**Background**

Crews who run relay radios, cameras and signal equipment need a raised platform that goes up in minutes and stays up for hours. They need a heavy tethered drone with twelve rotors, fed from a ground winch. The operator flies the aircraft itself and pays for its repairs. About 100 are wanted a year.

**Goals**

- Carry 40 kg of equipment and hover for hours on ground power.
- Stay up and land under control after the loss of any one motor, or a short in its leads.
- Keep hovering power for two minutes after the tether goes dead.
- Let the crew change a blade, a motor, an arm or a side of the landing gear with hand tools.
- Let the crew stop all motors by radio and at the aircraft, and cut the tether's supply at the ground station.

**Constraints**

- Tether: 750 V DC at up to 25 A, and one glass fibre. It weighs 9 kg at working height, pulls up to 50 N more in wind, and ends in a swivel with an 800 N weak link.
- Power on board: 18 kW. The payload takes up to 6 A at 50 V, and Ethernet.
- Payload fixing: eight M6 screws, at 75 and 135 mm either side of the middle and 100 mm apart.
- Ready to fly: within 3.0 by 3.0 m. Stowed: within a 1.2 by 1.0 m pallet, 1.0 m high.
- Mass without payload and tether: 65 kg at most, for four people to lift.
- A fully loaded landing at 1 m/s must leave nothing bent.
- Outdoor use in rain.
- Cost to make: 30,000 euros, without payload, tether and ground station.
- The maker has machining, sheet work, welding, printing, composite lay-up and electronics assembly, and suppliers of castings, forgings, profiles, mouldings, springs and coatings.

**Design reasoning**

**What has to be lifted**

1. **Load.** I aim for a bare aircraft of 46 kg, but a sum over metal parts and leads comes nearer 55 kg, so the drive is sized for that. 55 + 40 + 9 = 104 kg, or 1,020 N. A pair of rotors carries 170 N in hover and gives 280 N at full thrust: 6 × 280 / 1,020 = 1.65 times the weight.

**Twelve rotors on a three-metre deck**

2. **Six coaxial pairs.** Twelve separate arms within 3.0 m leave room for 596 mm propellers, with 3.35 m² of disc in all. Six stacked pairs of 864 mm have 3.52 m² in plan. The power is much the same, but separate arms need twice the tubes, folds and lead sets. Pairs win. The rotor axes stand 902 mm from the centre, and neighbouring discs clear each other by at least 26 mm.

3. **Arms that fold down.** Folded up, they would stand about 1.5 m high. Folded down, the longest reaches 712 mm below a pin at 722 mm, which leaves 10 mm above the floor. This sets the arm height of 760 mm. A longer arm would need taller legs.

**Power from a thin tether**

4. **750 V up, 50 V on board.** Motors run straight from 750 V would save the 6.4 kg converter, but would put that voltage through every fold, and the payload would still need 50 V. I buy an 18 kW converter. Two fans cool 0.68 m² of fins inside it.

5. **Two backup packs.** Hover takes about 15.4 kW. One 444 Wh pack would last 1.7 minutes, and 15,400 / 44.4 = 347 A exceeds its 300 A. Two hold 888 Wh, or 3.5 minutes at full discharge. They also supply what full thrust asks above the converter's 360 A.

**Rotors that run for hours**

6. **Direct drive.** Hover needs 4.3 N m at 2,510 rpm: 12 × 4.3 × 263 = 13.6 kW at the shafts. With the tether pulling 50 N it is 4.5 N m. The motor gives 4.7 N m continuously and 7 N m at its peak. At 0.095 N m/A, 4.5 N m takes 47 A, from an 80 A controller. There is no reducer to wear.

7. **Bought windings and magnets in our own base and bell.** With the motor off its plate, the bearings then come out after one screw and the circlips. The shaft runs in two sealed 6902 bearings. Each rotor's 85 N of hover thrust counts about double in a ball bearing; against a catalogue capacity of 4.3 kN, that gives a fatigue life of about 100,000 hours, though the sealed-in grease will age sooner.

8. **Tip housing.** Two milled end blocks, two bent flanks and two 3.4 mm motor plates make a vented box round the controllers, which sit against outside heat sinks in the downwash. The motors lean 3° about the arm, to alternate sides.

**An arm that folds but doesn't rattle**

9. **Tube.** 38.1 by 2.4 mm, in 6061. At the fold socket's mouth, 280 N × 562 mm / 2,261 mm³ = 70 MPa. The wall is set by twisting: I estimate that mode to lie above the rotors' 53 Hz. Six tubes weigh 2.3 kg. Carbon of the same section would save about 0.9 kg, under 1% of the flying mass, so the cost aim decides for stock aluminium.

10. **Fold.** A fork and tongue in 7075 turn on a 10 mm shoulder screw, 38 mm below the arm's axis. Thrust, 280 N × 0.622 m = 174 N m, presses the collar faces together above the pin. Two captive M6 screws lock them. About 28 N m of friction holds the unlocked arm against its own 23 N m.

**Hub, tether and landing**

11. **Hub.** Two 3 mm plates, 74 mm apart, are screwed to six root blocks and twelve posts. Panels, sealant and a dome on a foam gasket keep rain out. The converter hangs in a box below.

12. **Tether eye under the converter.** Tied to the payload tray, the tether would pull 0.42 m below the arms. The eye brings that to about 0.24 m, and so reduces the tilting moment from side pull, as long as the tether hangs clear of the tray. The tether passes a 100 mm lined hole in the tray, between the payload's two rows of screws. From about 15° of lean it bears on that lining, and the gain is lost. The full 50 N sideways, against 88 N of tether, leans it about 30°, so control and chafing in that state are to be tested.

13. **Legs.** 28.6 by 1.6 mm tube, splayed 20°, with 25.4 by 2.1 mm rails. A loaded landing at 1 m/s is estimated at 410 MPa in a leg and 310 MPa in a rail. 6061 would yield, so both are 7075, at about 500 MPa.

**Leads and faults**

14. **Leads.** Each motor has two power leads and a signal lead inside the arm. They cross the fold in a braided sleeve between bell-mouthed liners. A loose coil gives 75 mm of slack for the 54 mm that folding draws. Rubber bungs grip them at both ends.

15. **Faults.** Each motor has its own 80 A fuse, enable resistor and spare throttle line. Ten rotors give 1,400 N against 1,020 N. Radio stop and disarm button each open two channels. The ground station cuts the 750 V.

**Making a hundred a year**

- Milled: folds, propeller hubs, tip blocks and tube fittings. Inside corners are mostly 4.5 or 6 mm, and one 40 mm saw cuts the clamp slits.
- Turned: motor bases, bells, shafts and copper bus posts. Both bearing seats are bored in one chucking.
- Extruded: root blocks, box walls and heat sinks, each with a constant section.
- Laser-cut: plates, tray, hatch, propeller caps, foam and bungs. Tub, flanks and battery cradles are also bent, the first two with relief at their corners.
- Sawn stock tube: arms, legs, skids, rails and struts.
- Dome: vacuum-formed ASA, with sloping sides to leave the tool.
- Hub panels, ducts and liners: printed ASA, since these numbers don't pay for moulds.
- Insulators: drilled from acetal rod. Circuit boards: FR4, reflowed.
- Bought: motor kits, blades, controllers, converter, packs, fans, avionics, antennas, bearings and fasteners.

**Assembly and repair**

1. Build the leg frames, rails and tray.
2. Fit blocks, posts and box walls to the floor plate, and set it on the legs.
3. Load the tub with fans and converter, plug in the 750 V from above, and hang it under the walls.
4. Stack the boards and copper posts from above, and bolt them down.
5. Add panels, antennas and deck.
6. Build each tip with its motors, plug in the phase leads, then close the end wall.
7. Fit the arms, plug in their leads through the deck, then fit the propellers.
8. Add flight controller and dome, slide in the packs and shut the hatch.

For repair, a blade comes off with one shoulder screw. A motor comes off with its plate, once the end wall is open. An arm comes off at its root, with the dome and flight controller removed and its leads unplugged. A leg frame is unbolted at its sockets and rails; with the rail tees loosened on its legs, it slides down out of the sockets and then off the rails.

**Check against the brief**

- 40 kg payload and its eight screws: met on thrust and hole pattern; the tray's strength is to be tested. Continuous torque has only 4% in hand with the tether pulling; hours of hover are to be tested.
- 18 kW on board: not yet shown. The estimate is 16.5 + 0.3 = 16.8 kW, only 7% below the limit, so hover power has to be measured.
- Payload supply, 50 V at 6 A, and Ethernet: met in hover on ground power, at a socket under the hub; the lead from there to the tray comes with the payload. On the packs the bus falls to 44 V, and at full thrust, on ground power too, to 42 V. This stays open: the buyer has yet to say whether the payload bears that; if not, its feed needs a regulator.
- Tether: met for fibre, with a socket for 1,000 V and 32 A. With the converter's loss it draws (16.8 + 0.65) kW / 750 V = 23 A of the 25 A, which rests on the same hover estimate. The eye is rated at 140 kg, or 1,370 N, against the weak link's 800 N; the load's path through converter and tub is to be tested.
- Two minutes without the tether: about three expected, to be tested. The packs recharge slowly, so they are changed after use.
- One motor lost: met on thrust; control, and how its fuse clears a short, are to be tested. Ten rotors need 4.5 × 12 / 10 = 5.4 N m each, above the continuous 4.7 N m, so the time they have to land in must be measured too. The loss of a distribution board is missed: it takes six rotors, and the other six give 6 × 140 = 840 N, which can't hold the aircraft. Before release it needs a third board, with two opposite arms on each, so that a dead one leaves 8 × 140 = 1,120 N to land with, against 1,020 + 50 = 1,070 N with the tether pulling; its room in the hub has to be worked out, since at the present spacing of 19 mm its plugs would run 3 mm into the deck, and the small sockets and leads need new places. Control and motor heat on so little spare thrust are still to be proved.
- Ready to fly: met, 2.67 by 2.43 m.
- Stowed: met, about 950 by 830 mm and 866 mm high.
- 65 kg: met by estimate, at 46 to 55 kg; to be weighed.
- Landing at 1 m/s: to be tested. The leg has about a fifth in hand.
- Rain: to be tested. Box and tip housings are vented.
- Stops: by radio and at the ground station provided, to be tested; at the aircraft missed. The disarm button sits under the hub, behind blades that turn 0.65 m above the ground. Before release, the crew must be able to work the stop at the aircraft from beyond the blade tips, 1.33 m from the middle. No hub, arm or leg reaches that far, and a hanging cord could snag and stop all motors in flight, so a safe way to work it has to be designed and tried. The model doesn't have either change yet: it still has two distribution boards, and its disarm button under the hub.
- Field repair: met, but the sealant at an arm's root has to be cut and renewed, and arm tubes are bonded, so a bent one is replaced with its sockets.
- 30,000 euros: not costed; parts and labour have to be priced before release. Stock tube, aluminium, printed panels and a formed dome serve it.
- Other weak spots: play at the arm roots eats into the 26 mm between discs. If two neighbouring rotors each give 13 mm, their blades meet, so the side play of locked arms has to be measured before release, new and worn. With all upper rotors turning one way, the alternating lean leaves nearly all yaw control to three arms. Whether that is enough with one of their motors lost has to be worked out before release; if not, all six pairs must lean as those three do. The vibration margins are estimates, to be checked on a built arm.

design.py (build123d, millimetres) builds the pieces and their assembly, and ends with product, the parts list, where each made piece names the folder of its shop programs. Part 1 of 4:

FILE: design.py
"""Heavy tethered drone: six folding arms, twelve rotors in coaxial pairs."""
import functools
import math
from collections import defaultdict
from contextlib import contextmanager

from build123d import *


# ---- Layout
ARM_Z = 760  # arm axes above the floor
ROTOR_R = 902  # centre to rotor axis; the leaning discs clear each other by 26
PROP_D = 864
CANT = 3  # lean of each motor about its arm
ARMS = range(0, 360, 60)
CROSS_PAD, DIAGONAL_PAD = 260, 230  # centre to the face that an arm is bolted to
PLATE_T, THIN_T, SHEET_T = 3.04, 1.9, 1.52
PITCH = {3: 0.5, 4: 0.7, 5: 0.8, 6: 1, 8: 1.25}
CLEAR = {3: 3.4, 4: 4.5, 5: 5.5, 6: 6.6, 8: 9}
COUNTERSINK = {3: 6.8, 4: 9}  # for ISO 10642 heads
LEAD_IN = 0.4
EDGE_BREAK = 0.3  # on the cut edges of plates and covers that are too large to tumble

# ---- Tubes, and the slit clamps that hold them
ARM_D, LEG_D, RAIL_D, STRUT_D = 38.1, 28.575, 25.4, 19.05  # stock tube in inch sizes
ARM_WALL, LEG_WALL, RAIL_WALL, TUBE_WALL = 2.4, 1.6, 2.1, 1.2  # the arm's wall keeps its twisting mode above the rotors' 53 Hz
TUBE_PLAY, PILOT_PLAY = 0.2, 0.06  # drawn tube strays by 0.13; the rest is the glue gap
DOWEL_D, DOWEL_L, DOWEL_IN, DOWEL_PRESS = 4, 6, 18, 0.02  # an ISO 2338 pin clocks each end of an arm tube
ARM_SLEEVE, LEG_SLEEVE, RAIL_SLEEVE, STRUT_SLEEVE = 44, 35, 31, 25
EAR_W, EAR_SCREW, EAR_END = 13, 4.5, 9.5  # pinch ear: width; its screw and its end beyond the sleeve
EAR_SEAT, SPOT_D = 6, 8
CROSS_SPOT_D, CROSS_SPOT = 9.5, 1.1  # seats of a bolt through sleeve and tube
SLIT_Y, SLIT_W = 0.5, 1.5
SAW_D, SAW_PAST = 40, 2  # a blind slit ends in the saw's arc
BLEND, DEEP_BLEND = 4.5, 6  # inside corners

# ---- Hub
BAY_H = 74  # between floor plate and deck
FLOOR_Z, DECK_Z = ARM_Z - BAY_H / 2, ARM_Z + BAY_H / 2
BELLY_Z, DECK_TOP = FLOOR_Z - PLATE_T, DECK_Z + PLATE_T
DRUM_R, FRONT_Y = 232, 218
SHOULDER_Y, SHOULDER_TOP, SHOULDER_FOOT = 100, 237, 264
PANEL_T, FRONT_T, PANEL_RIB, PANEL_PLAY, SEAM = 6.3, 5.2, 4, 0.3, 0.15  # the edges are dressed to leave a seam for sealant
POST_D, POST_BOSS, POST_THREAD = 7.938, 13, 11
FRONT_POSTS, SIDE_POSTS = [(-40, -209), (40, -209)], [(154, -144), (200, -62)]
DECK_OPENING, HAND_HOLE, HAND_HOLE_R = 220, 80, 166  # a hand hole lies over each leg socket's screws
BLOCK_W, BLOCK_L, BLOCK_FRONT, BLOCK_WALL, BLOCK_COLUMN = 76, 57, 8, 2.5, 9
BLOCK_SCREWS = [(x, y * (BLOCK_W - BLOCK_COLUMN) / 2) for x in (-24, BLOCK_COLUMN / 2 - BLOCK_L) for y in (-1, 1)]
GROMMET_WALL, GROMMET_HEAD, GROMMET_BARB, GROMMET_LIP = 2, 2, 0.8, 2
COAX_BORE, PHASE_BORE, FEED_BORE = 8, 12, 14  # each grommet passes the plug of its lead, or seals round a bus post
LEADS_GROMMET, WHIP_GROMMET = (0, 103), (-160, -58)
BUTTONS, BUTTON_D = {"Disarm button": (-16, 160), "Master switch": (16, 160)}, 16
PAYLOAD_AT, PAYLOAD_D, PAYLOAD_THREAD, PAYLOAD_BACK = (-172, 0), 16, 10, 16  # an M16 socket under the hub gives the load 50 V and Ethernet

# ---- Dome
GASKET_T, GASKET_W, DOME_GAP = 4, 7, 2.6  # closed-cell foam, squeezed by a third
DOME_Z = DECK_TOP + DOME_GAP
DOME_FOOT, DOME_TOP, DOME_H, DOME_T, DOME_EDGE = 225, 177, 63, 2.2, 5
DOME_SLOPE = math.degrees(math.atan2(DOME_FOOT - DOME_TOP, DOME_H))
DOME_STEP, DOME_STEP_Z = 0.8, 24  # ledge round the slope
NOSE_W, NOSE_FOOT, NOSE_TOP, NOSE_FLARE = 96, 203, 191, 35  # steep facet behind each antenna
BROW_H, BROW_DRAFT = 18, 3  # the facet's upright top
DOME_LAND = 0.7  # depth of the flats under the screws
DOME_SCREWS = [(s, y * half) for s, half in ((18, 8), (54, 11)) for y in (-1, 1)]  # up the slope, across
DOME_WASHER, DOME_WASHER_SET = (6, 3, 1), 0.8  # a rubber washer seals each screw, and is squeezed by a fifth
BRACKET_W, BRACKET_T, BRACKET_SLOPE, BRACKET_HEEL = 30, 5.5, 61, 172
BRACKET_SCREWS = [(178, -9), (178, 9)]

# ---- Arm fold; z runs along the arm and x points up
ROOT_L = 50  # pad to the fold's face
FLANGE_W, FLANGE_H, FLANGE_T = 58, 68, 8
PILOT_D, PILOT_L, CABLE_WAY = 36, 3, 30
FLANGE_SCREWS = [(x * 27, y * 22) for x in (-1, 1) for y in (-1, 1)]
COLLAR_D, COLLAR_T = 56, 15
LOCK_X, LOCK_LUG, LOCK_END, LOCK_CORNER = 35, 32, 8, 5
LOCK_SCREWS = {"A": (LOCK_X, 8), "B": (LOCK_X, -8)}
LOCK_L, LOCK_THREAD, LOCK_WAIST, LOCK_KEEPER = 25, 10, 4.6, 4  # a waisted screw stays behind a short thread in the arm's lug
INSERT_D, INSERT_L, INSERT_SINK = 8, 12, 0.3  # steel thread in the root's lug
PIN_X, PIN_D, KNUCKLE_R, KNUCKLE_FLAT = -38, 10, 9, 8.4
FORK_W, TONGUE_W, TONGUE_PLAY = 30, 16, 0.03  # the hinge bolt takes up the play
BUSH_D, BUSH_FLANGE, BUSH_FLANGE_T = 12, 17, 1  # the bush is sold oversize for an H7 seat
FORK_GAP = TONGUE_W + 2 * (BUSH_FLANGE_T + TONGUE_PLAY)
# The fork is drawn onto the bushes' flanges with 8 kN: 28 N m of friction hold the arm's 23 N m at any angle, and a hand moves it with 90 N at most
PIN_PLAY, PIN_SHIM, PIN_SPRING = 0.03, (16, 10.2, 1), (18, 8.4, 2)  # the shim keeps the ISO 7379 shoulder inside the fork
GLAND_LIP, GLAND_SEAT, GLAND_WALL, GLAND_BACK = 26, 4, 3, 3.2  # two bungs are squeezed by a tenth between root and block, and grip the leads
ROOT_BORE, LINER_SEAT, LINER_DEPTH = 33, 34, 10
LINER_BORE, LINER_MOUTH, LINER_PLAY = 24, 4, 0.2  # a bell mouth on either side of the fold guides the sleeved leads out and back
SEAL_D, SEAL_CORD, SEAL_GROOVE, SEAL_DEPTH = 36, 2, 2.8, 1.5  # O-ring 36 x 2
SEAL_STRETCH = 0.7  # keeps the ring in its groove while the fold is open
SOCKET_L, SOCKET_STOP, SOCKET_EAR = 60, 12, 35
SOCKET_PINCH = (42, 54)
FOLD = 90

# ---- Tip housing, about the point where the rotor axes meet the arm
TIP_IN, TIP_OUT, TIP_WALL = -72, 88, 10
TIP_W, TIP_H = 86, 58  # end blocks; the height is taken on the rotor axes
TIP_SLEEVE = 44
TIP_POCKET, TIP_POCKET_Y, TIP_POCKET_FLOOR = (30, 9), 27.5, 3
TIP_PINCH = (-38, -26)
TIP_POSTS = (TIP_IN + TIP_WALL / 2, TIP_OUT - TIP_WALL / 2)
FLANK_ROWS, PLATE_SCREW_Y, PLATE_LIP = (-13, 0, 13), 33, 2
MOTOR_PLATE_T, MID_SCREW_X = 3.42, 47  # screwed to the flanks as well, the plate rocks above the blades' 107 Hz
FLANK_EDGE, FLANK_BEND, FLANK_RELIEF = 27, 1.9, 2  # a flank is bent in under each plate, up to this far from the plate's middle
CLINCH_D, CLINCH_H, CLINCH_HOLE, CLINCH_SHANK = 7.9, 2, 5.4, 0.9  # self-clinching nut M4
VENT_D, VENT_GRID, VENT_POCKETS, VENT_SKIN = 3, (15, 8, 3, 7), ((49, 54), (30, 64)), 2
SINK_X, SINK_H, SINK_BASE, SINK_LAND, SINK_DEPTH = 8, 46, 2.5, 5, 20  # the base is thicker where it is tapped
FINS, FIN_T, FIN_PITCH = 12, 1.2, 8
SINK_SCREWS = [(x * 4 * FIN_PITCH, z * 15) for x in (-1, 1) for z in (-1, 1)]
ESC_L, ESC_H, ESC_BASE, ESC_CASE, ESC_DEPTH = 76, 40, 3, (54, 38), 15
ESC_WINDOW, PAD_T = (52, 28), 1.2  # the pad as squeezed from 1.5
LEAD_X, PHASE_D, PHASE_R = 38, 4.2, 2.5  # three phase leads drop through the motor plate
PHASE_SOCKET_X, PHASE_SOCKET_DEPTH, PHASE_LOOP = 42, 9, 72  # they loop out to the end wall and back into the controller

# ---- Leads in an arm
ARM_LEADS = [(3, "grey", 30), (5.2, "red", 90), (5.2, "black", 150)]  # diameter, colour, angle about the arm's axis from below
BUNDLE_R, COIL_R, COIL_START, COIL_PITCH, COIL_TURNS = 9, 13, 108, 104, 3  # the loose coil gives 75 for the 54 that the fold draws
BRAID_D, BRAID_R, BRAID_SPAN = 18, 5.4, (30, 125)  # a braided sleeve holds them together through the fold; its ends, from the pad
BUNG_T, BUNG_Z, BUNG_SQUEEZE, BUNG_SLIT = 4, 3, 0.7, 0.35  # each lead is laid in through a slit, which the bore shuts

# ---- Motor, from its foot
MOTOR_Z = TIP_H / 2 + MOTOR_PLATE_T
MOTOR_D, FOOT_D, FOOT_H, FOOT_PCD = 101, 54, 8, 45
DISH_R, DISH_Z, RIM_Z, BASE_H, BASE_FLOOR = 45, 13, 18, 23, 16
WELL_R, WELL_FLOOR, FOOT_POCKET, FOOT_POCKET_R = 30, 12.5, (11, 7), 19.5
STATOR_D, STATOR_BORE, STATOR_Z, STATOR_H, STATOR_SEAT, SLOTS, WINDING = 90, 36, 25.5, 20, 40, 36, 3.5
BEARING_BORE, BEARING_D, BEARING_W, BEARING_RING, BEARING_LAND = 15, 28, 7, 19.2, 24.5  # bearing 6902
BEARING_SEAT, JOURNAL = BEARING_D + 0.01, BEARING_BORE + 0.01  # H7 and m5
LOW_BEARING, TOP_BEARING, FOOT_BORE = 10, 38, 22.5  # the top one lies between two circlips; the low one floats on a wave spring
CIRCLIP_T, CIRCLIP_SLOT, CIRCLIP_GROOVE, CIRCLIP_EDGE = 1.2, 1.3, 29.4, 2.3  # DIN 472, 28 x 1.2
CIRCLIP_WIDTH, CIRCLIP_LUG, CIRCLIP_GAP, CIRCLIP_HOLE = 2.9, 4.8, 5.4, 2
WAVE_D, WAVE_BORE, WAVE_T, WAVE_H = 27.6, 23, 0.3, 1.4  # 3.4 high when free
FLOAT = 0.3  # up to a third circlip, which keeps the spring down until the shaft is in
SHAFT_SHOULDER = TOP_BEARING + BEARING_W
CIRCLIP_GROOVES = (LOW_BEARING + BEARING_W + FLOAT, TOP_BEARING - CIRCLIP_SLOT, SHAFT_SHOULDER + CIRCLIP_T - CIRCLIP_SLOT)
TOWER_H = SHAFT_SHOULDER + CIRCLIP_T + CIRCLIP_EDGE
CAN_Z, CAN_H, CAN_BORE, MAGNETS, MAGNET_W, AIR_GAP = 24, 26, 97, 42, 5.5, 0.5
BELL_Z = CAN_Z + CAN_H
BELL_SPIGOT, BELL_BORE, BELL_ROOF, BELL_RIM, BELL_TOP, BELL_CROWN = 4, 92, 51, 52, 55, 92  # the blade bolts clear its spokes by 1
BELL_BOSS, BELL_BOSS_Z = 38, 63.5
SPOKES, SPOKE_W, BASE_WINDOW, BELL_WINDOW = 6, 7, (28.5, 47.5), (22, 43)
SHAFT_SEAT, SHAFT_FLANGE, SHAFT_SPIGOT, SHAFT_HOLLOW, SHAFT_PRESS, SHAFT_THREAD = 19, 36, 14, 11, 0.04, 13
SPACER_D, WASHER_T = 18.5, 1.6
GLUE = 0.06

# ---- Propeller
PROP_Z, PROP_PCD, SPIGOT_H, CAP_HOLE = 66, 27, 3, 10
GRIP_T, GRIP_GAP, GRIP_R, GRIP_END, GRIP_BOSS, GRIP_HOLLOW = 4, 14, 19, 14, 36, 18
BLADE_BOLT, BLADE_ROOT_R, BLADE_NECK, FRICTION_T = 38, 16, 36, 2
SHOULDER_D, SHOULDER_L = 8, 20  # ISO 7379 screw; its shoulder ends inside the hub, so the nut sets the friction
BLADE_HOLE = SHOULDER_D + 0.1
BLADE_T = GRIP_GAP - 2 * FRICTION_T
BLADE_Z = PROP_Z + GRIP_T + GRIP_GAP / 2
BLADE_FOLD = 180 - math.degrees(math.asin((GRIP_BOSS / 2 + BLADE_ROOT_R) / BLADE_BOLT))  # the neck meets the boss
# sections at even steps from the bolt: leading edge, chord, pitch angle, thickness, height of the leading edge
BLADE_START, BLADE_STEP = 30, 30
BLADE_ROWS = [(15, 30, 0, 8, 0), (17, 42, 12, 9, 3), (19, 63, 18, 8.5, 5), (20, 79, 18, 8, 5), (20, 77, 16, 7.5, 5), (20, 66, 14, 7, 4),
              (19, 56, 12, 6, 3), (19, 51, 11, 5.5, 2), (18, 47, 10, 5, 1), (17, 43, 9, 4.5, 0), (16, 40, 8, 4, 0), (15, 37, 7, 3.6, 0)]
WINGLET_ROWS = [(352, 1, 20, 7, 2, -1.4), (365, -1, 19, 7, 2.4, -2.4), (379, -6, 16, 7, 2.2, -9), (PROP_D / 2 - BLADE_BOLT, -12, 11, 7, 1.6, -18)]
PARKED = {(0, "upper"): -4, (180, "lower"): -4}

# ---- Undercarriage; heights are taken along the leg from the skid's axis
SPLAY, SKID_X, LEG_Y, SKID_L = 20, 417, 103, 600
SKID_Z = LEG_SLEEVE / 2
LEG_TOP = (BELLY_Z - SKID_Z) / math.cos(math.radians(SPLAY))
LEG_X = SKID_X - LEG_TOP * math.sin(math.radians(SPLAY))
MOUNT_L, MOUNT_W, MOUNT_T, MOUNT_SLEEVE, MOUNT_STOP, MOUNT_HOLLOW = 46, 56, 13, 57, 16, 24
MOUNT_SCREWS = [(x * 16, y * 22) for x in (-1, 1) for y in (-1, 1)]
MOUNT_PINCH, MOUNT_BOLT = (-51, -40), -25  # clamped and cross-bolted, so that a bent leg frame comes off
EYE_S, STRUT_S, RAIL_S, BRACE_S, CLIP_S = 82, 152, 328, 567, (212, 450)
# tees: barrel bore, its two ends, socket bore, socket outside, shoulder, mouth, stop, lean
FOOT_TEE = dict(bore=RAIL_D, ends=(-19, 19), tube=LEG_D, sleeve=LEG_SLEEVE - 1, shoulder=18, mouth=46, stop=16, lean=0)
BRACE_TEE = dict(bore=LEG_D, ends=(-16, 16), tube=STRUT_D, sleeve=STRUT_SLEEVE, shoulder=18, mouth=42, stop=18, lean=0)
RAIL_TEE = dict(bore=LEG_D, ends=(-10, 25), tube=RAIL_D, sleeve=RAIL_SLEEVE, shoulder=25, mouth=56, stop=24, lean=SPLAY)
RAIL_BOLT = 45
RAIL_Z = SKID_Z + RAIL_S * math.cos(math.radians(SPLAY))
RAIL_L = 2 * (SKID_X - RAIL_S * math.sin(math.radians(SPLAY)) - RAIL_TEE["stop"])
LUG_L, LUG_T, LUG_R, LUG_X, SKID_LUG_Y = 26, 6, 7, 28, 287
STRUT_RUN, STRUT_RISE = SKID_LUG_Y - LEG_Y - LUG_X, STRUT_S - LUG_X
STRUT_L = math.hypot(STRUT_RUN, STRUT_RISE)
END_FORK, END_SLOT, END_THROAT, END_SHOULDER, END_STOP, END_L, END_COLLAR = 16, 6.3, 11, 15, 17, 44, (28, 7)
TRAY_L, TRAY_W, TRAY_R, TRAY_HOLE = 310, 290, 30, 100
FAIRLEAD_WALL, FAIRLEAD_LIP, FAIRLEAD_ROUND = 4, 2.5, 3.5  # lines the tray's hole for the tether
PAYLOAD_HOLES = [(u * x, v * 50) for x in (75, 135) for u in (1, -1) for v in (1, -1)]  # M6; the load is bolted on either side of the tether
HANGER_X, HANGER_L, HANGER_W, HANGER_H, HANGER_SCREW = (-137, -78, 78, 137), 12, 36, 16, 13.5
WHIP_D, WHIP_X, WHIP_S, WHIP_TURN, CLIP_L = 6, 25, (180, 500), 35, 10
PLUG_HEAD, PLUG_DEEP, PLUG_SQUEEZE = 4, 13, 0.7

# ---- Converter box
BOX_L, BOX_W, BOX_Z, LEDGE_Z = 260, 230, 547, 637
WALL_T, WALL_FLANGE, WALL_FLANGE_T, WALL_SCREW = 2.2, 12, 6.5, 7.5
LEDGE, LEDGE_T, LIP_IN, LIP_T, LIP_H = 6, 3, 1.7, 4.5, 15
SILL_H, HATCH_OPENING = 15, 243  # the packs slide out through the rear wall
HATCH, HATCH_Z, HATCH_X = (254, 79.5), 680, (-65, 65)  # a tab above and a thumb screw below each pack
HATCH_TAB, HATCH_SLOT, HATCH_SLOT_Y, HATCH_SWING = (30, 3), (31, 2.2), 115.5, 7  # the tabs hook into the floor plate, and the hatch swings shut
THUMB_Z, THUMB_L, THUMB_THREAD, THUMB_WAIST, THUMB_HEAD = 646.5, 16, 6, 3, (16, 6)
FERRULE_D, FERRULE_H, FERRULE_HOLE, FERRULE_KEEPER, SILL_INSERT = 10.5, 9, 6.4, 2, 6  # a waisted screw stays behind a short thread in its ferrule
HATCH_VENTS, HATCH_VENT_SIZE = range(-16, 17, 8), (40, 4)
RIB_PITCH, RIB_GAP, RIB_H = 14, 7.938, 0.8
TUB_SCREW_Z, BEND_R = 628, 1.6
WALL_TOP_SCREWS = {BOX_L: (-95, 0, 95), BOX_W: (-90, 0, 90)}
WALL_LIP_SCREWS = {BOX_L: (-86, -43, 0, 43, 86), BOX_W: (-70, 0, 70)}
TUB_VENTS, TUB_VENT_Z, TUB_VENT_SIZE = (-118, -100, -82), 578, (36, 4)
OUTLETS, OUTLET_Y, OUTLET_SIZE = range(-90, 91, 9), -91.5, (30, 6)
TUB_WINDOW, TUB_WINDOW_AT = (74, 116), (58, -2)  # the converter's base shuts them, and is cooled through them
CONVERTER, CONVERTER_Y = (240, 170, 100), -9
CONVERTER_SCREWS = [(x * 105, CONVERTER_Y + y * 70) for x in (-1, 1) for y in (-1, 1)]
CONVERTER_Z, CONVERTER_BACK = BOX_Z + SHEET_T, CONVERTER_Y + CONVERTER[1] / 2
CONVERTER_TOP = CONVERTER_Z + CONVERTER[2]
CHANNELS, CHANNEL_PITCH, CHANNEL_SIZE, EXHAUST = 16, 4, (2.8, 60), (192, 20, 12)  # 0.68 m2 of fins shed 650 W at 35 K
UPSTAND_H, UPSTAND_ROOT = 51, 16
DOCK, DOCK_Y, DOCK_PLUG, DOCK_Z, DOCK_DEPTH, DOCK_PLAY = (44, 7), -103, (30, 12), 672, 14, 1.2  # a pack's socket slides onto its blades
STRIP, STRIP_Y, STRIP_THREAD, CONTROL_Z = (14.4, 136), 6, 13, 690  # the converter's terminals stand between the packs
INLET_X, INLET_Z, INLET_BOSS = -23, 602, (20, 14)  # the 750 V socket faces up, and is plugged from above once the converter is down
INLET_D, INLET_L, INLET_PIN, INLET_PIN_L = 18, 18, 14, 10  # its plug
TETHER_Y, TETHER_D = 94, 20
EYE_M, EYE_L, EYE_COLLAR, EYE_RING, EYE_WIRE = 8, 13, (20, 6), 36, 8  # DIN 580; the tether hangs on it by a swivel and an 800 N weak link
EARTH_AT, LUG_PALM, LUG_REACH, LUG_BARREL = (26, 83), 1.6, 14, 4.2  # earth stud, on a patch left bare of paint
FAN_X, FAN_Z, FAN_S, FAN_T, FAN_P, FAN_BORE, FAN_HUB, FAN_FLANGE = 70, 587, 60, 25, 50, 57, 31, 4  # 60 mm fans, holes on a 50 square
DUCT_S, DUCT_WALL, DUCT_FLANGE, DUCT_L = 68, 2, 2.4, 11.7  # leads a fan's air into the converter's fins
FLUE_W, FLUE_Y = 28, BOX_W / 2 - SHEET_T - FAN_T - DUCT_L / 2  # and a share of it up under a pack
GUARD_T, GUARD_SQUEEZE, LEAD_Y, LEAD_PITCH = 3, 1.6, 106, 3.2  # covers the converter, and keeps its heat and spray off the packs
PACK, PACK_X, PACK_Y, PACK_PLAY, PACK_EDGE, PACK_AIRWAY = (110, 207, 63), 65, 4.5, 1, 6, (70, 194, 3)  # 1.38 litres for 444 Wh
STRAP_L, STRAP_W, STRAP_T, STRAP_PLEAT, STRAP_Z = 90, 20, 1.2, 22, 20  # its handle lies folded behind the hatch, and opens to take a hand
CRADLE_L, CRADLE_W, CRADLE_LIP, CRADLE_Z = 200, PACK[0] + 2 * PACK_PLAY + 2 * SHEET_T, 12, CONVERTER_TOP + GUARD_T
CRADLE_SCREWS, CRADLE_SPACER = [(x * 28, y * 55) for x in (-1, 1) for y in (-1, 1)], (8, 4.3, GUARD_T)
CRADLE_WINDOWS = [(0, (80, 86)), (-79, (80, 24))]  # along the cradle, and size; the guard shuts them
CRADLES = [(s * PACK_X, PACK_Y) for s in (1, -1)]
FOAM, FOAM_Y, HATCH_FOAM, HATCH_FOAM_Z = (40, 12, 6), (-65, 75), (80, 20, 10), 697  # squeezed by a third, over each pack and behind it

# ---- Electrics
BOARD_FLAT, BOARD_T, BOARD_POST_R, BOARD_POST_D = 86, 2, 86, 7.938
BOARD_POSTS, BOARD_BOLT, STUD_NUT = (8, 17), 60, 3.2  # a nut on the floor makes each bolt a stud, so that the boards lift out from above
CHANGEOVER_Z = FLOOR_Z + BOARD_POSTS[0]
BOARD_Z = [CHANGEOVER_Z + k * (BOARD_POSTS[1] + BOARD_T) for k in (1, 2)]
BUS_D, BUS_HOLE, BUS_SPIGOT, BUS_Z = 14.287, 8.6, (8.4, 0.9), CHANGEOVER_Z - BOARD_POSTS[1]  # copper posts are bolted down through the boards onto the terminals
PLUS_POST, MINUS_POSTS, PACK_POSTS = (0, 0), [(0, 24), (0, -24)], [(0, 48), (0, -48)]
BUS_POSTS, BUS_SPRING = [PLUS_POST, *MINUS_POSTS], (14, 6.4, 1.5)
POWER_SIDES = (0, 120, 240)  # a board feeds both motors of every second arm
PLUG_R, PLUG_Y, PLUG_L, PLUG_W, PLUG_H, PLUG_PITCH, PLUG_PIN = 72, 11.5, 46, 21, 10, 10.9, 3.8  # XT90
SIGNAL_Y, SOCKET_R, SOCKET_Z = 30, 85, 3  # JST XA, and VH for the fan; all latch, and each kind of lead has its own series or number of ways
SMALL_SOCKETS = {"fan": (180, -20), "link": (180, 0), "disarm": (180, 20), "stop": (180, 31), "pilot": (60, -26), "throttle": (60, 26)}  # side of the board, and place along it
BRAKE_PLUG, BRAKE_Y, BRAKE_FOOT, BRAKE_BODY, BRAKE_TAGS = (0, 0), -155, (65, 47, 3.5), (27, 24), 88  # the floor plate is the brake resistor's heat sink
TAP_SIDE, TAP_R, TAP_PITCH, TAP_MOUTH = 180, 78, 5, 14  # XT30 on the changeover board for the payload: its pins from the middle and apart, and its mouth beyond them
BRAKE_SCREWS = [(x * 17.5, y * 18.5) for x in (-1, 1) for y in (-1, 1)]
DAMPER_XY, DAMPER_D, DAMPER_H, DAMPER_WAIST = 86, 15, 22, (6, 10)  # the tray swings at 13 and 21 Hz, well under the rotors' 40
PILOT, PILOT_SCREWS = (90, 56, 26), [(x * 38, y * 21) for x in (-1, 1) for y in (-1, 1)]
UNIT, UNIT_R, UNIT_SCREW = (44, 70, 22), 150, 27  # receivers, radio and fibre converter
UNITS = {"Satellite receiver": 270, "Backup radio": 180, "Fibre converter": 90, "Stop receiver": 0}

# ---- Satellite antennas
PUCK_Y, PUCK_Z, PUCK_D, PUCK_H, PUCK_BASE_D, PUCK_BASE_H = 298, 826, 68, 20, 64, 11
PUCK_SCREWS, PUCK_THREAD = [(x * 20, y * 14) for x in (-1, 1) for y in (-1, 1)], 7
SEAT_SCREWS, MAST_HOLLOW = (-19, 19), (16, 44)  # countersunk under the antenna; the post between them is bored
MAST_W, MAST_T, MAST_FOOT, MAST_ARM, MAST_POST, MAST_BEND, MAST_SEAT = 28, 6, (730, 792), (746, 776), 22, 34, (50, 6)
SEAT_Z, SEAT_ROWS = PUCK_Z - PLATE_T, [(22, -58), (38, -10), (38, 14), (24, 35)]  # the plate under the antenna: half its width, and y
MAST_SCREWS = [(x * 9, z) for x in (-1, 1) for z in (735, 787)]
COAX_X, COAX_Z, COAX_HOLE, COAX_SOCKET = -23, 786, 4, 8  # the coax is potted in its hole


def sin(degrees):
    return math.sin(math.radians(degrees))


def cos(degrees):
    return math.cos(math.radians(degrees))


def tan(degrees):
    return math.tan(math.radians(degrees))


def polar(r, angle, across=0):
    return (r * cos(angle) - across * sin(angle), r * sin(angle) + across * cos(angle))


def pad_r(angle):
    return DIAGONAL_PAD if angle % 180 else CROSS_PAD


X, Y, Z = Vector(1, 0, 0), Vector(0, 1, 0), Vector(0, 0, 1)
UP = (Align.CENTER, Align.CENTER, Align.MIN)
DOWN = (Align.CENTER, Align.CENTER, Align.MAX)
DIAGONALS = [a for a in ARMS if a % 180]
POSTS = [(x, s * y) for x, y in FRONT_POSTS for s in (1, -1)] + [(u * x, v * y) for x, y in SIDE_POSTS for u in (1, -1) for v in (1, -1)]
BLOCK_HOLES = [polar(pad_r(a) + x, a, y) for a in ARMS for x, y in BLOCK_SCREWS]
MOUNT_HOLES = [(u * LEG_X + x, v * LEG_Y + y) for u in (1, -1) for v in (1, -1) for x, y in MOUNT_SCREWS]
WALL_HOLES = [(x, WALL_SCREW - BOX_W / 2) for x in WALL_TOP_SCREWS[BOX_L]] + [(s * (BOX_L / 2 - WALL_SCREW), y) for y in WALL_TOP_SCREWS[BOX_W] for s in (1, -1)]
BRAKE_HOLES = [(x, BRAKE_Y + y) for x, y in BRAKE_SCREWS]
BOARD_HOLES = [polar(BOARD_POST_R, a + 30) for a in ARMS]
DAMPERS = [(x * DAMPER_XY, y * DAMPER_XY) for x in (-1, 1) for y in (-1, 1)]
TRAY_SCREWS = [(x, v * LEG_Y + u * HANGER_SCREW) for x in HANGER_X for v in (1, -1) for u in (1, -1)]
FEED_GROMMETS = BUS_POSTS + PACK_POSTS + [LEADS_GROMMET]
PLUGS = [(side, s * PLUG_Y) for side in POWER_SIDES for s in (1, -1)]
CRADLE_HOLES = [(x + u, y + v) for x, y in CRADLES for u, v in CRADLE_SCREWS]
FOOT_SCREWS = [polar(FOOT_PCD / 2, a) for a in range(45, 360, 90)]
FOOT_POCKETS = [polar(FOOT_POCKET_R, a) for a in range(0, 360, 90)]
PROP_SCREWS = [polar(PROP_PCD / 2, a) for a in range(45, 360, 90)]
PLATE_SCREWS = [(x, s * PLATE_SCREW_Y) for x in TIP_POSTS for s in (1, -1)]
MID_SCREWS = [(u * MID_SCREW_X, s * PLATE_SCREW_Y) for u in (1, -1) for s in (1, -1)]
FAN_SCREWS = [(x * FAN_P / 2, y * FAN_P / 2) for x in (-1, 1) for y in (-1, 1)]


# ---- Features that many pieces share
def rod(at, along, d, length, mode=Mode.ADD):
    with Locations(Plane(at, z_dir=along)):
        Cylinder(d / 2, length, align=UP, mode=mode)


def bore(at, along, d, depth):
    rod(at, along, d, depth, Mode.SUBTRACT)


def lead_in(at, along, d):
    with Locations(Plane(at, z_dir=along)):
        Cone(d / 2 + LEAD_IN, d / 2, LEAD_IN, align=UP, mode=Mode.SUBTRACT)


def tapped(at, along, m, depth):
    """A blind thread, with its tap drill three pitches deeper."""
    bore(at, along, m, depth)
    bore(at, along, m - PITCH[m], depth + 3 * PITCH[m])


def holes(points, d):
    with Locations(*points):
        Circle(d / 2, mode=Mode.SUBTRACT)


def corners(sketch, *points):
    return [sketch.vertices().sort_by_distance((*p, 0))[0] for p in points]


def face_of(points):
    """A polygon that faces up whichever way its corners are listed."""
    area = sum(a[0] * b[1] - a[1] * b[0] for a, b in zip(points, [*points[1:], points[0]]))
    Polygon(*(points if area > 0 else points[::-1]), align=None)


def turned(points):
    """The solid of revolution of (radius, z) corners."""
    with BuildPart(mode=Mode.PRIVATE) as body:
        with BuildSketch(Plane.XZ):
            face_of(points)
        revolve(axis=Axis.Z)
    return body.part


def roots(d, width, side):
    """Where a lug of that width meets a circle."""
    x = side * math.sqrt(d * d - width * width) / 2
    return (x, width / 2), (x, -width / 2)


def sleeve_outline(d, blend=BLEND):
    """A sleeve with its pinch ear toward -x."""
    with BuildSketch(mode=Mode.PRIVATE) as outline:
        Circle(d / 2)
        Rectangle(d / 2 + EAR_END, EAR_W, align=(Align.MAX, Align.CENTER))
        fillet(corners(outline, *roots(d, EAR_W, -1)), blend)
        fillet(outline.vertices().group_by(Axis.X)[0], 1)
    return outline.sketch


def pinch_seats(d, heights):
    return [Vector(-d / 2 - EAR_SCREW, EAR_SEAT, z) for z in heights]


def pinch_holes(d, heights):
    for seat in pinch_seats(d, heights):
        bore(seat, Y, SPOT_D, d / 2)
        bore(seat, -Y, CLEAR[4], EAR_SEAT - SLIT_Y - SLIT_W / 2)
        bore(seat, -Y, 4, EAR_W)


def slit(tube, start, end):
    """A saw cut through the ear into the bore; start and end are the ends of the saw's travel."""
    with BuildSketch(Plane.XZ.offset(-SLIT_Y), mode=Mode.PRIVATE) as cut:
        with Locations((SAW_PAST - tube / 2 - SAW_D / 2, (start + end) / 2)):
            SlotCenterToCenter(abs(end - start), SAW_D, rotation=90)
    return extrude(cut.sketch, amount=-SLIT_W, mode=Mode.PRIVATE)


def cross_bolt_hole(seat, sleeve):
    """Through a sleeve along y, with a flat seat on either side."""
    bore(seat, -Y, CLEAR[4], sleeve)
    for s in (1, -1):
        bore((seat.X, s * seat.Y, seat.Z), Y * s, CROSS_SPOT_D, 2 * CROSS_SPOT)


def dowel_seat(z):
    return Vector(0, ARM_SLEEVE / 2, z)


def tube(d, wall, length):
    with BuildPart(mode=Mode.PRIVATE) as part:
        with BuildSketch():
            Circle(d / 2)
            Circle(d / 2 - wall, mode=Mode.SUBTRACT)
        extrude(amount=length)
    return part.part


# ---- Arm fold
def collar_outline(lug_w):
    """The fold's collar, with the lock lug above and the knuckle below."""
    with BuildSketch(mode=Mode.PRIVATE) as outline:
        Circle(COLLAR_D / 2)
        RectangleRounded(LOCK_X + LOCK_END, LOCK_LUG, LOCK_CORNER, align=(Align.MIN, Align.CENTER))
        Rectangle(KNUCKLE_R - PIN_X, lug_w, align=(Align.MAX, Align.CENTER))
        fillet(corners(outline, *roots(COLLAR_D, LOCK_LUG, 1), *roots(COLLAR_D, lug_w, -1)), BLEND)
    return outline.sketch


def make_hinge_root():
    with BuildPart() as root:
        with BuildSketch():
            RectangleRounded(FLANGE_H, FLANGE_W, 7)
            holes(FLANGE_SCREWS, CLEAR[5])
        extrude(amount=FLANGE_T)
        rod((0, 0, -PILOT_L), Z, PILOT_D - PILOT_PLAY, PILOT_L)
        rod((0, 0, 0), Z, ARM_SLEEVE, ROOT_L)
        with BuildSketch(Plane.XY.offset(ROOT_L - COLLAR_T)):
            add(collar_outline(FORK_W))
        extrude(amount=COLLAR_T)
        with BuildSketch(Plane.XZ):
            with Locations((PIN_X, ROOT_L)):
                Circle(KNUCKLE_R)
            with Locations((PIN_X + KNUCKLE_FLAT, ROOT_L)):
                Rectangle(KNUCKLE_R, 2 * KNUCKLE_R, align=(Align.MIN, Align.CENTER), mode=Mode.SUBTRACT)
        extrude(amount=FORK_W / 2, both=True)
        with BuildSketch(Plane.XY.offset(FLANGE_T)):
            with Locations((-COLLAR_D / 2, 0)):
                Rectangle(COLLAR_D, FORK_GAP, align=(Align.MAX, Align.CENTER))
        extrude(amount=ROOT_L + KNUCKLE_R, mode=Mode.SUBTRACT)
        bore((0, 0, -PILOT_L), Z, GLAND_LIP, ROOT_L + PILOT_L)
        bore((0, 0, -PILOT_L), Z, CABLE_WAY, PILOT_L + GLAND_SEAT)
        lead_in((0, 0, -PILOT_L), Z, CABLE_WAY)
        bore((0, 0, GLAND_SEAT + GLAND_WALL), Z, ROOT_BORE, ROOT_L)
        bore((0, 0, ROOT_L), -Z, LINER_SEAT, LINER_DEPTH)
        lead_in((0, 0, ROOT_L), -Z, LINER_SEAT)
        with BuildSketch(Plane.XY.offset(ROOT_L)):
            Circle((SEAL_D + SEAL_STRETCH) / 2 + SEAL_GROOVE)
            Circle((SEAL_D + SEAL_STRETCH) / 2, mode=Mode.SUBTRACT)
        extrude(amount=-SEAL_DEPTH, mode=Mode.SUBTRACT)
        for x, y in LOCK_SCREWS.values():
            bore((x, y, ROOT_L), -Z, INSERT_D, COLLAR_T)
        bore((PIN_X, FORK_W / 2, ROOT_L), -Y, PIN_D, FORK_W)
        lead_in((PIN_X, FORK_W / 2, ROOT_L), -Y, PIN_D)
    return root.part


def make_hinge_socket():
    heel = -PIN_X - COLLAR_D / 2  # meets the fork's floor when the arm hangs
    tongue = [(PIN_X + KNUCKLE_R, 1), (PIN_X + KNUCKLE_R, -3), (PIN_X + 3, -KNUCKLE_R), (PIN_X - 3, -heel), (PIN_X - KNUCKLE_R, -heel), (PIN_X - KNUCKLE_R, 1)]
    with BuildPart() as socket:
        with BuildSketch():
            add(collar_outline(TONGUE_W))
        extrude(amount=COLLAR_T)
        with BuildSketch(Plane.XZ):
            face_of(tongue)
        extrude(amount=TONGUE_W / 2, both=True)
        with BuildSketch():
            add(sleeve_outline(ARM_SLEEVE, DEEP_BLEND))
        extrude(amount=SOCKET_L)
        with BuildSketch(Plane.XZ) as relief:  # between knuckle and pinch ear
            with Locations((-ARM_SLEEVE / 2 - 0.5, COLLAR_T)):
                Rectangle(40, SOCKET_EAR - COLLAR_T, align=(Align.MAX, Align.MIN))
            fillet(relief.vertices().group_by(Axis.X)[-1], DEEP_BLEND)
        extrude(amount=COLLAR_D / 2, both=True, mode=Mode.SUBTRACT)
        with BuildSketch(Plane.XZ):  # the knuckle's nose
            with Locations((PIN_X - KNUCKLE_R, COLLAR_T)):
                Rectangle(KNUCKLE_R, KNUCKLE_R, align=(Align.MIN, Align.MAX))
            with Locations((PIN_X, COLLAR_T - KNUCKLE_R)):
                Circle(KNUCKLE_R, mode=Mode.SUBTRACT)
        extrude(amount=TONGUE_W, both=True, mode=Mode.SUBTRACT)
        bore((0, 0, 0), Z, CABLE_WAY, SOCKET_L)
        bore((0, 0, 0), Z, LINER_SEAT, LINER_DEPTH)
        lead_in((0, 0, 0), Z, LINER_SEAT)
        bore((0, 0, SOCKET_STOP), Z, ARM_D + TUBE_PLAY, SOCKET_L)
        lead_in((0, 0, SOCKET_L), -Z, ARM_D + TUBE_PLAY)
        for x, y in LOCK_SCREWS.values():
            bore((x, y, 0), Z, CLEAR[6], COLLAR_T - LOCK_KEEPER)
            bore((x, y, 0), Z, 6, COLLAR_T)
        bore((PIN_X, TONGUE_W / 2, 0), -Y, BUSH_D, TONGUE_W)
        for s in (1, -1):
            lead_in((PIN_X, s * TONGUE_W / 2, 0), -Y * s, BUSH_D)
        bore(dowel_seat(SOCKET_STOP + DOWEL_IN), -Y, DOWEL_D - DOWEL_PRESS, DOWEL_L)
        pinch_holes(ARM_SLEEVE, SOCKET_PINCH)
        add(slit(ARM_D, SOCKET_PINCH[0], SOCKET_L + SAW_D), mode=Mode.SUBTRACT)
    return socket.part


def make_fold_liner():
    a, b, top = LINER_BORE / 2, (LINER_SEAT - LINER_PLAY) / 2, LINER_DEPTH - LINER_PLAY
    with BuildPart() as liner:
        with BuildSketch(Plane.XZ) as section:
            face_of([(a + 1.5, 0), (b - LEAD_IN, 0), (b, LEAD_IN), (b, top), (a, top), (a, 3)])
            fillet(corners(section, (a, top)), LINER_MOUTH)
        revolve(axis=Axis.Z)
    return liner.part


def arm_tube_length(pad):
    return ROTOR_R + TIP_IN - pad - ROOT_L - SOCKET_STOP


def arm_tube_holes(pad):
    return [(Vector(0, ARM_D / 2, z), -Y, DOWEL_D + 0.1, ARM_WALL + 2) for z in (DOWEL_IN, arm_tube_length(pad) - DOWEL_IN)]


def arm_tube(pad):
    with BuildPart() as arm:
        add(tube(ARM_D, ARM_WALL, arm_tube_length(pad)))
        for hole in arm_tube_holes(pad):
            bore(*hole)
    return arm.part


def make_cross_arm_tube():
    return arm_tube(CROSS_PAD)


def make_diagonal_arm_tube():
    return arm_tube(DIAGONAL_PAD)


# ---- Tip housing
def wedge_height(y):
    """Half the height of the end blocks at y."""
    return TIP_H / 2 / cos(CANT) + y * tan(CANT)


def wedge_holes(hand):
    """Threads in the rim of an end block: (mouth, way in, size, depth)."""
    flanks = [(Vector(x, s * TIP_W / 2, TIP_WALL / 2), -Y * s, 3, 7.5) for x in FLANK_ROWS for s in (1, -1)]
    seats = [(Vector(s * cos(CANT), -hand * sin(CANT), 0), Vector(s * hand * sin(CANT), cos(CANT), 0)) for s in (1, -1)]
    return flanks + [(out * TIP_H / 2 + across * v * PLATE_SCREW_Y + Z * TIP_WALL / 2, -out, 4, 8.5) for out, across in seats for v in (1, -1)]


def wedge_block(hand):
    with BuildPart(mode=Mode.PRIVATE) as block:
        with BuildSketch():
            face_of([(u * wedge_height(hand * v * TIP_W / 2), v * TIP_W / 2) for u, v in ((1, 1), (-1, 1), (-1, -1), (1, -1))])
        extrude(amount=TIP_WALL)
        for hole in wedge_holes(hand):
            tapped(*hole)
    return block.part


def tip_socket(hand):
    with BuildPart() as socket:
        add(wedge_block(hand))
        with BuildSketch():
            add(sleeve_outline(ARM_SLEEVE, DEEP_BLEND))
        extrude(amount=-TIP_SLEEVE)
        with BuildSketch(Plane.XZ) as relief:  # between block and pinch ear
            with Locations((-ARM_SLEEVE / 2 - 0.5, 0)):
                Rectangle(40, -TIP_PINCH[1] - 7, align=(Align.MAX, Align.MAX))
            fillet(relief.vertices().group_by(Axis.X)[-1], DEEP_BLEND)
        extrude(amount=TIP_W / 2, both=True, mode=Mode.SUBTRACT)
        with BuildSketch(Plane.XY.offset(TIP_POCKET_FLOOR)):
            with GridLocations(0, 2 * TIP_POCKET_Y, 1, 2):
                SlotOverall(*TIP_POCKET)
        extrude(amount=TIP_WALL, mode=Mode.SUBTRACT)
        bore((0, 0, TIP_WALL), -Z, CABLE_WAY, TIP_WALL + TIP_SLEEVE)
        lead_in((0, 0, TIP_WALL), -Z, CABLE_WAY)
        bore((0, 0, 0), -Z, ARM_D + TUBE_PLAY, TIP_SLEEVE)
        lead_in((0, 0, -TIP_SLEEVE), Z, ARM_D + TUBE_PLAY)
        bore(dowel_seat(-DOWEL_IN), -Y, DOWEL_D - DOWEL_PRESS, DOWEL_L)
        pinch_holes(ARM_SLEEVE, TIP_PINCH)
        add(slit(ARM_D, TIP_PINCH[1], -TIP_SLEEVE - SAW_D), mode=Mode.SUBTRACT)
    return socket.part


def make_left_tip_socket():
    return tip_socket(1)


def make_right_tip_socket():
    return tip_socket(-1)


def make_cable_bung():
    """Shuts the arm off from the hub and from the vented housing, and grips the leads at both ends."""
    with BuildPart() as bung:
        with BuildSketch():
            Circle((CABLE_WAY + BUNG_SQUEEZE) / 2)
            for d, _, angle in ARM_LEADS:
                for s in (1, -1):
                    with PolarLocations(BUNDLE_R, 1, start_angle=180 + s * angle):
                        Circle(d / 2, mode=Mode.SUBTRACT)
                        Rectangle(CABLE_WAY / 2, BUNG_SLIT, align=(Align.MIN, Align.CENTER), mode=Mode.SUBTRACT)
        extrude(amount=BUNG_T)
    return bung.part


def make_end_wall():
    with BuildPart() as wall:
        add(wedge_block(1))
        with BuildSketch():
            for size in VENT_POCKETS:
                RectangleRounded(*size, BLEND)
        extrude(amount=TIP_WALL - VENT_SKIN, mode=Mode.SUBTRACT)
        with BuildSketch():
            with GridLocations(*VENT_GRID):
                Circle(VENT_D / 2)
        extrude(amount=TIP_WALL, mode=Mode.SUBTRACT)
    return wall.part


FLANGE_SPAN = (TIP_IN + TIP_WALL + FLANK_RELIEF, TIP_OUT - TIP_WALL - FLANK_RELIEF)


def flange_point(way, across, drop=0):
    """In the section of the high (1) or low (-1) flank: a point under the motor plate."""
    up, out = polar(TIP_H / 2 - drop, -way * CANT, across)
    return up, out - TIP_W / 2


def flank_corner(way, inset=0):
    return wedge_height(way * (TIP_W / 2 + THIN_T - inset)) - inset / cos(CANT), THIN_T - inset


def flank_flat(way):
    """Half the height of a flank between its bends."""
    return flank_corner(way)[0] - (FLANK_BEND + THIN_T) * tan(45 + way * CANT / 2)


def flank_web(way):
    middle, flat = (TIP_IN + TIP_OUT) / 2, flank_flat(way)
    with BuildSketch(mode=Mode.PRIVATE) as web:
        with Locations((middle, 0)):
            Rectangle(TIP_OUT - TIP_IN, round(2 * wedge_height(min(way * TIP_W / 2, way * (TIP_W / 2 + THIN_T))) - 0.3, 1))
            Rectangle(TIP_OUT - TIP_IN - 2 * TIP_WALL, 2 * TIP_H, mode=Mode.SUBTRACT)
            Rectangle(TIP_OUT - TIP_IN, 2 * flat)
        with Locations(*[(x + u * FLANK_RELIEF / 2, s * flat) for x, u in zip(FLANGE_SPAN, (-1, 1)) for s in (1, -1)]):
            SlotCenterToCenter(THIN_T, FLANK_RELIEF, rotation=90, mode=Mode.SUBTRACT)
        with Locations((SINK_X, 0)):
            RectangleRounded(*ESC_WINDOW, 2, mode=Mode.SUBTRACT)
        holes([(x, z) for x in TIP_POSTS for z in FLANK_ROWS] + [(SINK_X + x, z) for x, z in SINK_SCREWS], CLEAR[3])
    return web.sketch


def flank(way):
    outer, inner, flat = flank_corner(way), flank_corner(way, THIN_T), flank_flat(way)
    with BuildPart() as plate:
        extrude(flank_web(way), amount=THIN_T)
        with BuildSketch(Plane.YZ.offset(FLANGE_SPAN[0])) as flange:
            face_of([(flat - 1, THIN_T), outer, flange_point(way, FLANK_EDGE), flange_point(way, FLANK_EDGE, THIN_T), inner, (flat - 1, 0)])
            fillet(corners(flange, outer), FLANK_BEND + THIN_T)
            fillet(corners(flange, inner), FLANK_BEND)
            mirror(about=Plane.YZ)
        extrude(amount=FLANGE_SPAN[1] - FLANGE_SPAN[0])
        up, out = flange_point(way, PLATE_SCREW_Y)
        for u in (1, -1):
            for s in (1, -1):
                bore((u * MID_SCREW_X, s * up, out), (0, -s * cos(CANT), way * sin(CANT)), CLINCH_HOLE, THIN_T)
    return plate.part


def make_high_flank():
    return flank(1)


def make_low_flank():
    return flank(-1)


def make_motor_plate():
    with BuildPart() as plate:
        with BuildSketch():
            with Locations(((TIP_IN + TIP_OUT) / 2, 0)):
                RectangleRounded(TIP_OUT - TIP_IN + 2 * PLATE_LIP, TIP_W + 2 * THIN_T + 2 * PLATE_LIP, 3)
            holes(PLATE_SCREWS + MID_SCREWS + FOOT_SCREWS, CLEAR[4])
            holes([(LEAD_X, 0)], PHASE_BORE + 2 * GROMMET_WALL)
        extrude(amount=MOTOR_PLATE_T)
    return plate.part

def make_heat_sink():
    with BuildPart() as sink:
        with BuildSketch() as section:
            Rectangle((FINS - 1) * FIN_PITCH + FIN_T, SINK_BASE, align=(Align.CENTER, Align.MIN))
            with GridLocations(FIN_PITCH, 0, FINS, 1):
                Rectangle(FIN_T, SINK_DEPTH, align=(Align.CENTER, Align.MIN))
            with Locations(*{(x, 0) for x, _ in SINK_SCREWS}):
                Rectangle(FIN_PITCH, SINK_LAND, align=(Align.CENTER, Align.MIN))
            fillet([v for v in section.vertices() if v.Y > 1], 0.5)
        extrude(amount=SINK_H / 2, both=True)
        for x, z in SINK_SCREWS:
            bore((x, 0, z), Y, 3, SINK_LAND)
    return sink.part


def make_thermal_pad():
    with BuildPart() as pad:
        Box(ESC_WINDOW[0] - 3, ESC_WINDOW[1] - 3, PAD_T, align=UP)
    return pad.part


def make_speed_controller():
    length, height = ESC_CASE
    with BuildPart() as esc:
        with BuildSketch():
            RectangleRounded(ESC_L, ESC_H, 3)
            holes(SINK_SCREWS, CLEAR[3])
        extrude(amount=-ESC_BASE)
        Box(ESC_WINDOW[0] - 3, ESC_WINDOW[1] - 3, THIN_T - PAD_T, align=UP)  # heat spreader under the transistors
        Box(length, height, ESC_DEPTH - 6, align=DOWN)  # potted board
        for y in (-12, 0, 12):
            rod((-14, y, 5 - ESC_DEPTH), X, 10, 22)  # capacitors
        with Locations((-length / 2 + 2, 0, 0)):
            Box(14, 22, ESC_DEPTH, align=DOWN)  # keyed power and signal sockets
        with Locations((PHASE_SOCKET_X - SINK_X, 0, 0)):
            Box(10, 20, ESC_DEPTH, align=(Align.MAX, Align.CENTER, Align.MAX))  # keyed phase socket; it faces the housing's open end
    return esc.part


# ---- Motor
def windows(inner, outer):
    with BuildSketch(mode=Mode.PRIVATE) as sectors:
        Circle(outer)
        Circle(inner, mode=Mode.SUBTRACT)
        with PolarLocations(outer / 2, SPOKES, start_angle=180 / SPOKES):
            Rectangle(outer + 2, SPOKE_W, mode=Mode.SUBTRACT)
        fillet(sectors.vertices(), BLEND)
    return sectors.sketch


BASE_FOOT_SIDE = [(FOOT_D / 2 - LEAD_IN, 0), (FOOT_D / 2, LEAD_IN), (FOOT_D / 2, FOOT_H), (DISH_R, DISH_Z), (MOTOR_D / 2, RIM_Z), (MOTOR_D / 2, BASE_H)]
BASE_TOWER_SIDE = [((STATOR_BORE - GLUE) / 2 - LEAD_IN, TOWER_H), ((STATOR_BORE - GLUE) / 2, TOWER_H - LEAD_IN), ((STATOR_BORE - GLUE) / 2, STATOR_Z),
                   (STATOR_SEAT / 2, STATOR_Z), (STATOR_SEAT / 2, BASE_H), (MOTOR_D / 2, BASE_H)]
BASE_SEATS = [(BEARING_SEAT / 2 + LEAD_IN, TOWER_H), (BEARING_SEAT / 2, TOWER_H - LEAD_IN), (BEARING_SEAT / 2, LOW_BEARING - WAVE_H), (FOOT_BORE / 2, LOW_BEARING - WAVE_H)]
FOOT_THREAD = 8.5


def make_motor_base():
    with BuildPart() as base:
        add(turned(BASE_FOOT_SIDE + BASE_TOWER_SIDE[-2::-1] + BASE_SEATS + [(FOOT_BORE / 2, 0)]))
        for z in CIRCLIP_GROOVES:
            bore((0, 0, z), Z, CIRCLIP_GROOVE, CIRCLIP_SLOT)
        for r, floor in ((DISH_R, BASE_FLOOR), (WELL_R, WELL_FLOOR)):
            with BuildSketch(Plane.XY.offset(floor)):
                Circle(r)
                Circle(STATOR_SEAT / 2, mode=Mode.SUBTRACT)
            extrude(amount=BASE_H - floor, mode=Mode.SUBTRACT)
        for x, y in FOOT_POCKETS:
            bore((x, y, 0), Z, *FOOT_POCKET)
        extrude(windows(*BASE_WINDOW), amount=BASE_H, mode=Mode.SUBTRACT)
        for x, y in FOOT_SCREWS:
            tapped((x, y, 0), Z, 4, FOOT_THREAD)
    return base.part


BELL_TOP_SIDE = [(BELL_BOSS / 2 - LEAD_IN, BELL_BOSS_Z), (BELL_BOSS / 2, BELL_BOSS_Z - LEAD_IN), (BELL_BOSS / 2, BELL_TOP), (BELL_CROWN / 2, BELL_TOP),
                 (MOTOR_D / 2, BELL_RIM), (MOTOR_D / 2, BELL_Z)]
BELL_CAN_SIDE = [((CAN_BORE - GLUE) / 2 - LEAD_IN, BELL_Z - BELL_SPIGOT), ((CAN_BORE - GLUE) / 2, BELL_Z - BELL_SPIGOT + LEAD_IN), ((CAN_BORE - GLUE) / 2, BELL_Z), (MOTOR_D / 2, BELL_Z)]
BELL_INSIDE = [(BELL_BORE / 2, BELL_Z - BELL_SPIGOT), (BELL_BORE / 2, BELL_ROOF), (SHAFT_SEAT / 2, BELL_ROOF), (SHAFT_SEAT / 2, BELL_BOSS_Z)]


def make_motor_bell():
    with BuildPart() as bell:
        add(turned(BELL_TOP_SIDE + BELL_CAN_SIDE[-2::-1] + BELL_INSIDE))
        lead_in((0, 0, BELL_BOSS_Z), -Z, SHAFT_SEAT)
        extrude(windows(*BELL_WINDOW), amount=BELL_BOSS_Z, mode=Mode.SUBTRACT)
        for x, y in PROP_SCREWS:
            bore((x, y, BELL_ROOF), Z, 4, BELL_BOSS_Z - BELL_ROOF)
    return bell.part


SHAFT_END = LOW_BEARING + 0.3  # short of the bearing's face, so that the washer clamps the rings
SHAFT_LOW_SIDE = [(JOURNAL / 2 - 0.6, SHAFT_END), (JOURNAL / 2, SHAFT_END + 0.6), (JOURNAL / 2, SHAFT_SHOULDER), ((SHAFT_SEAT + SHAFT_PRESS) / 2 - LEAD_IN, SHAFT_SHOULDER),
                  ((SHAFT_SEAT + SHAFT_PRESS) / 2, SHAFT_SHOULDER + LEAD_IN), ((SHAFT_SEAT + SHAFT_PRESS) / 2, BELL_BOSS_Z), (SHAFT_FLANGE / 2, BELL_BOSS_Z), (SHAFT_FLANGE / 2, PROP_Z)]
SHAFT_TOP_SIDE = [((SHAFT_SPIGOT - GLUE) / 2 - LEAD_IN, PROP_Z + SPIGOT_H), ((SHAFT_SPIGOT - GLUE) / 2, PROP_Z + SPIGOT_H - LEAD_IN), ((SHAFT_SPIGOT - GLUE) / 2, PROP_Z), (SHAFT_FLANGE / 2, PROP_Z)]
SHAFT_HOLLOW_L = 38


def make_motor_shaft():
    with BuildPart() as shaft:
        add(turned([(0, SHAFT_END), *SHAFT_LOW_SIDE, *SHAFT_TOP_SIDE[-2::-1], (0, PROP_Z + SPIGOT_H)]))
        bore((0, 0, PROP_Z + SPIGOT_H), -Z, SHAFT_HOLLOW, SHAFT_HOLLOW_L)
        bore((0, 0, SHAFT_END), Z, 6, SHAFT_THREAD)
        bore((0, 0, SHAFT_END), Z, 6 - PITCH[6], PROP_Z - SHAFT_END)  # the tap drill runs through into the hollow
        for x, y in PROP_SCREWS:
            bore((x, y, BELL_BOSS_Z), Z, CLEAR[4], PROP_Z - BELL_BOSS_Z)
    return shaft.part


SPACER_L, SPACER_BORE = TOP_BEARING - LOW_BEARING - BEARING_W, BEARING_BORE + 0.2


def make_bearing_spacer():
    return tube(SPACER_D, (SPACER_D - SPACER_BORE) / 2, SPACER_L)


def make_stator():
    with BuildPart() as stator:
        with BuildSketch(Plane.XY.offset(STATOR_Z)):
            Circle(STATOR_D / 2)
            with PolarLocations(STATOR_D / 2 - 7, SLOTS, start_angle=180 / SLOTS):
                Rectangle(15, 2, mode=Mode.SUBTRACT)
            add(windows_of_spider(), mode=Mode.SUBTRACT)
            Circle(STATOR_BORE / 2, mode=Mode.SUBTRACT)
        extrude(amount=STATOR_H)
        lead_in((0, 0, STATOR_Z), Z, STATOR_BORE)
    return stator.part


def windows_of_spider():
    with BuildSketch(mode=Mode.PRIVATE) as gaps:
        with PolarLocations(23.5, 12):
            Circle(3.2)
    return gaps.sketch


def make_winding():
    """The coils: their heads on both faces of the stack, and the copper in the slots."""
    with BuildPart() as coils:
        with BuildSketch(Plane.XY.offset(STATOR_Z - WINDING), Plane.XY.offset(STATOR_Z + STATOR_H)):
            Circle(STATOR_D / 2 - 2)
            with PolarLocations(STATOR_D / 2 - 6, SLOTS, start_angle=180 / SLOTS):
                Rectangle(10, 0.8, mode=Mode.SUBTRACT)
            Circle(STATOR_D / 2 - 15, mode=Mode.SUBTRACT)
        extrude(amount=WINDING)
        with BuildSketch(Plane.XY.offset(STATOR_Z)):
            with PolarLocations(STATOR_D / 2 - 12.8, SLOTS // 6, start_angle=180 / SLOTS):
                Rectangle(3, 1.9)
        extrude(amount=STATOR_H)
    return coils.part


def make_magnet_ring():
    inner = STATOR_D / 2 + AIR_GAP
    with BuildPart() as ring:
        with BuildSketch(Plane.XY.offset(CAN_Z)):
            Circle(MOTOR_D / 2)
            Circle(CAN_BORE / 2, mode=Mode.SUBTRACT)
        extrude(amount=CAN_H)
        with BuildSketch(Plane.XY.offset(STATOR_Z)):
            with PolarLocations(inner, MAGNETS):
                Rectangle(CAN_BORE / 2 - inner + 0.3, MAGNET_W, align=(Align.MIN, Align.CENTER))
        extrude(amount=STATOR_H)
        lead_in((0, 0, BELL_Z), -Z, CAN_BORE)
    return ring.part


def make_bearing_inner():
    a, b = BEARING_BORE / 2, BEARING_RING / 2
    return turned([(a + 0.3, 0), (b, 0), (b, BEARING_W), (a + 0.3, BEARING_W), (a, BEARING_W - 0.3), (a, 0.3)])


def make_bearing_outer():
    a, b, r = BEARING_RING / 2 + 0.05, BEARING_LAND / 2 - 0.3, BEARING_D / 2
    return turned([(a, 0.3), (b, 0.3), (b, 0), (r - 0.3, 0), (r, 0.3), (r, BEARING_W - 0.3), (r - 0.3, BEARING_W), (b, BEARING_W), (b, BEARING_W - 0.3), (a, BEARING_W - 0.3)])


def make_circlip():
    outer = CIRCLIP_GROOVE / 2
    reach, across = outer - CIRCLIP_LUG + CIRCLIP_HOLE, CIRCLIP_GAP / 2 + CIRCLIP_HOLE  # a plier hole from the middle of the ring, and of the gap
    turn = math.degrees(math.asin(across / reach))
    with BuildPart() as ring:
        with BuildSketch():
            Circle(outer)
            with Locations((0, -0.2 * CIRCLIP_WIDTH)):
                Circle(outer - 0.8 * CIRCLIP_WIDTH, mode=Mode.SUBTRACT)
            with Locations(Rot(0, 0, turn) * Pos(-CIRCLIP_GAP / 4, -outer)):
                Rectangle(2 * CIRCLIP_HOLE + CIRCLIP_GAP / 2, 2 * CIRCLIP_LUG)
            mirror(about=Plane.YZ)
            Circle(outer, mode=Mode.INTERSECT)
            Rectangle(CIRCLIP_GAP, 2 * outer, align=(Align.CENTER, Align.MAX), mode=Mode.SUBTRACT)
            holes([(s * across, -reach * cos(turn)) for s in (1, -1)], CIRCLIP_HOLE)
        extrude(amount=CIRCLIP_T)
    return ring.part


def make_wave_spring():
    wave = (WAVE_H - WAVE_T) / 2
    rim = lambda d: Edge.make_spline([(*polar(d / 2, a), wave + wave * cos(3 * a)) for a in range(0, 360, 10)], periodic=True)
    with BuildPart() as spring:
        extrude(Face.make_surface_from_curves(rim(WAVE_BORE), rim(WAVE_D)), amount=WAVE_T, dir=Z)
    return spring.part
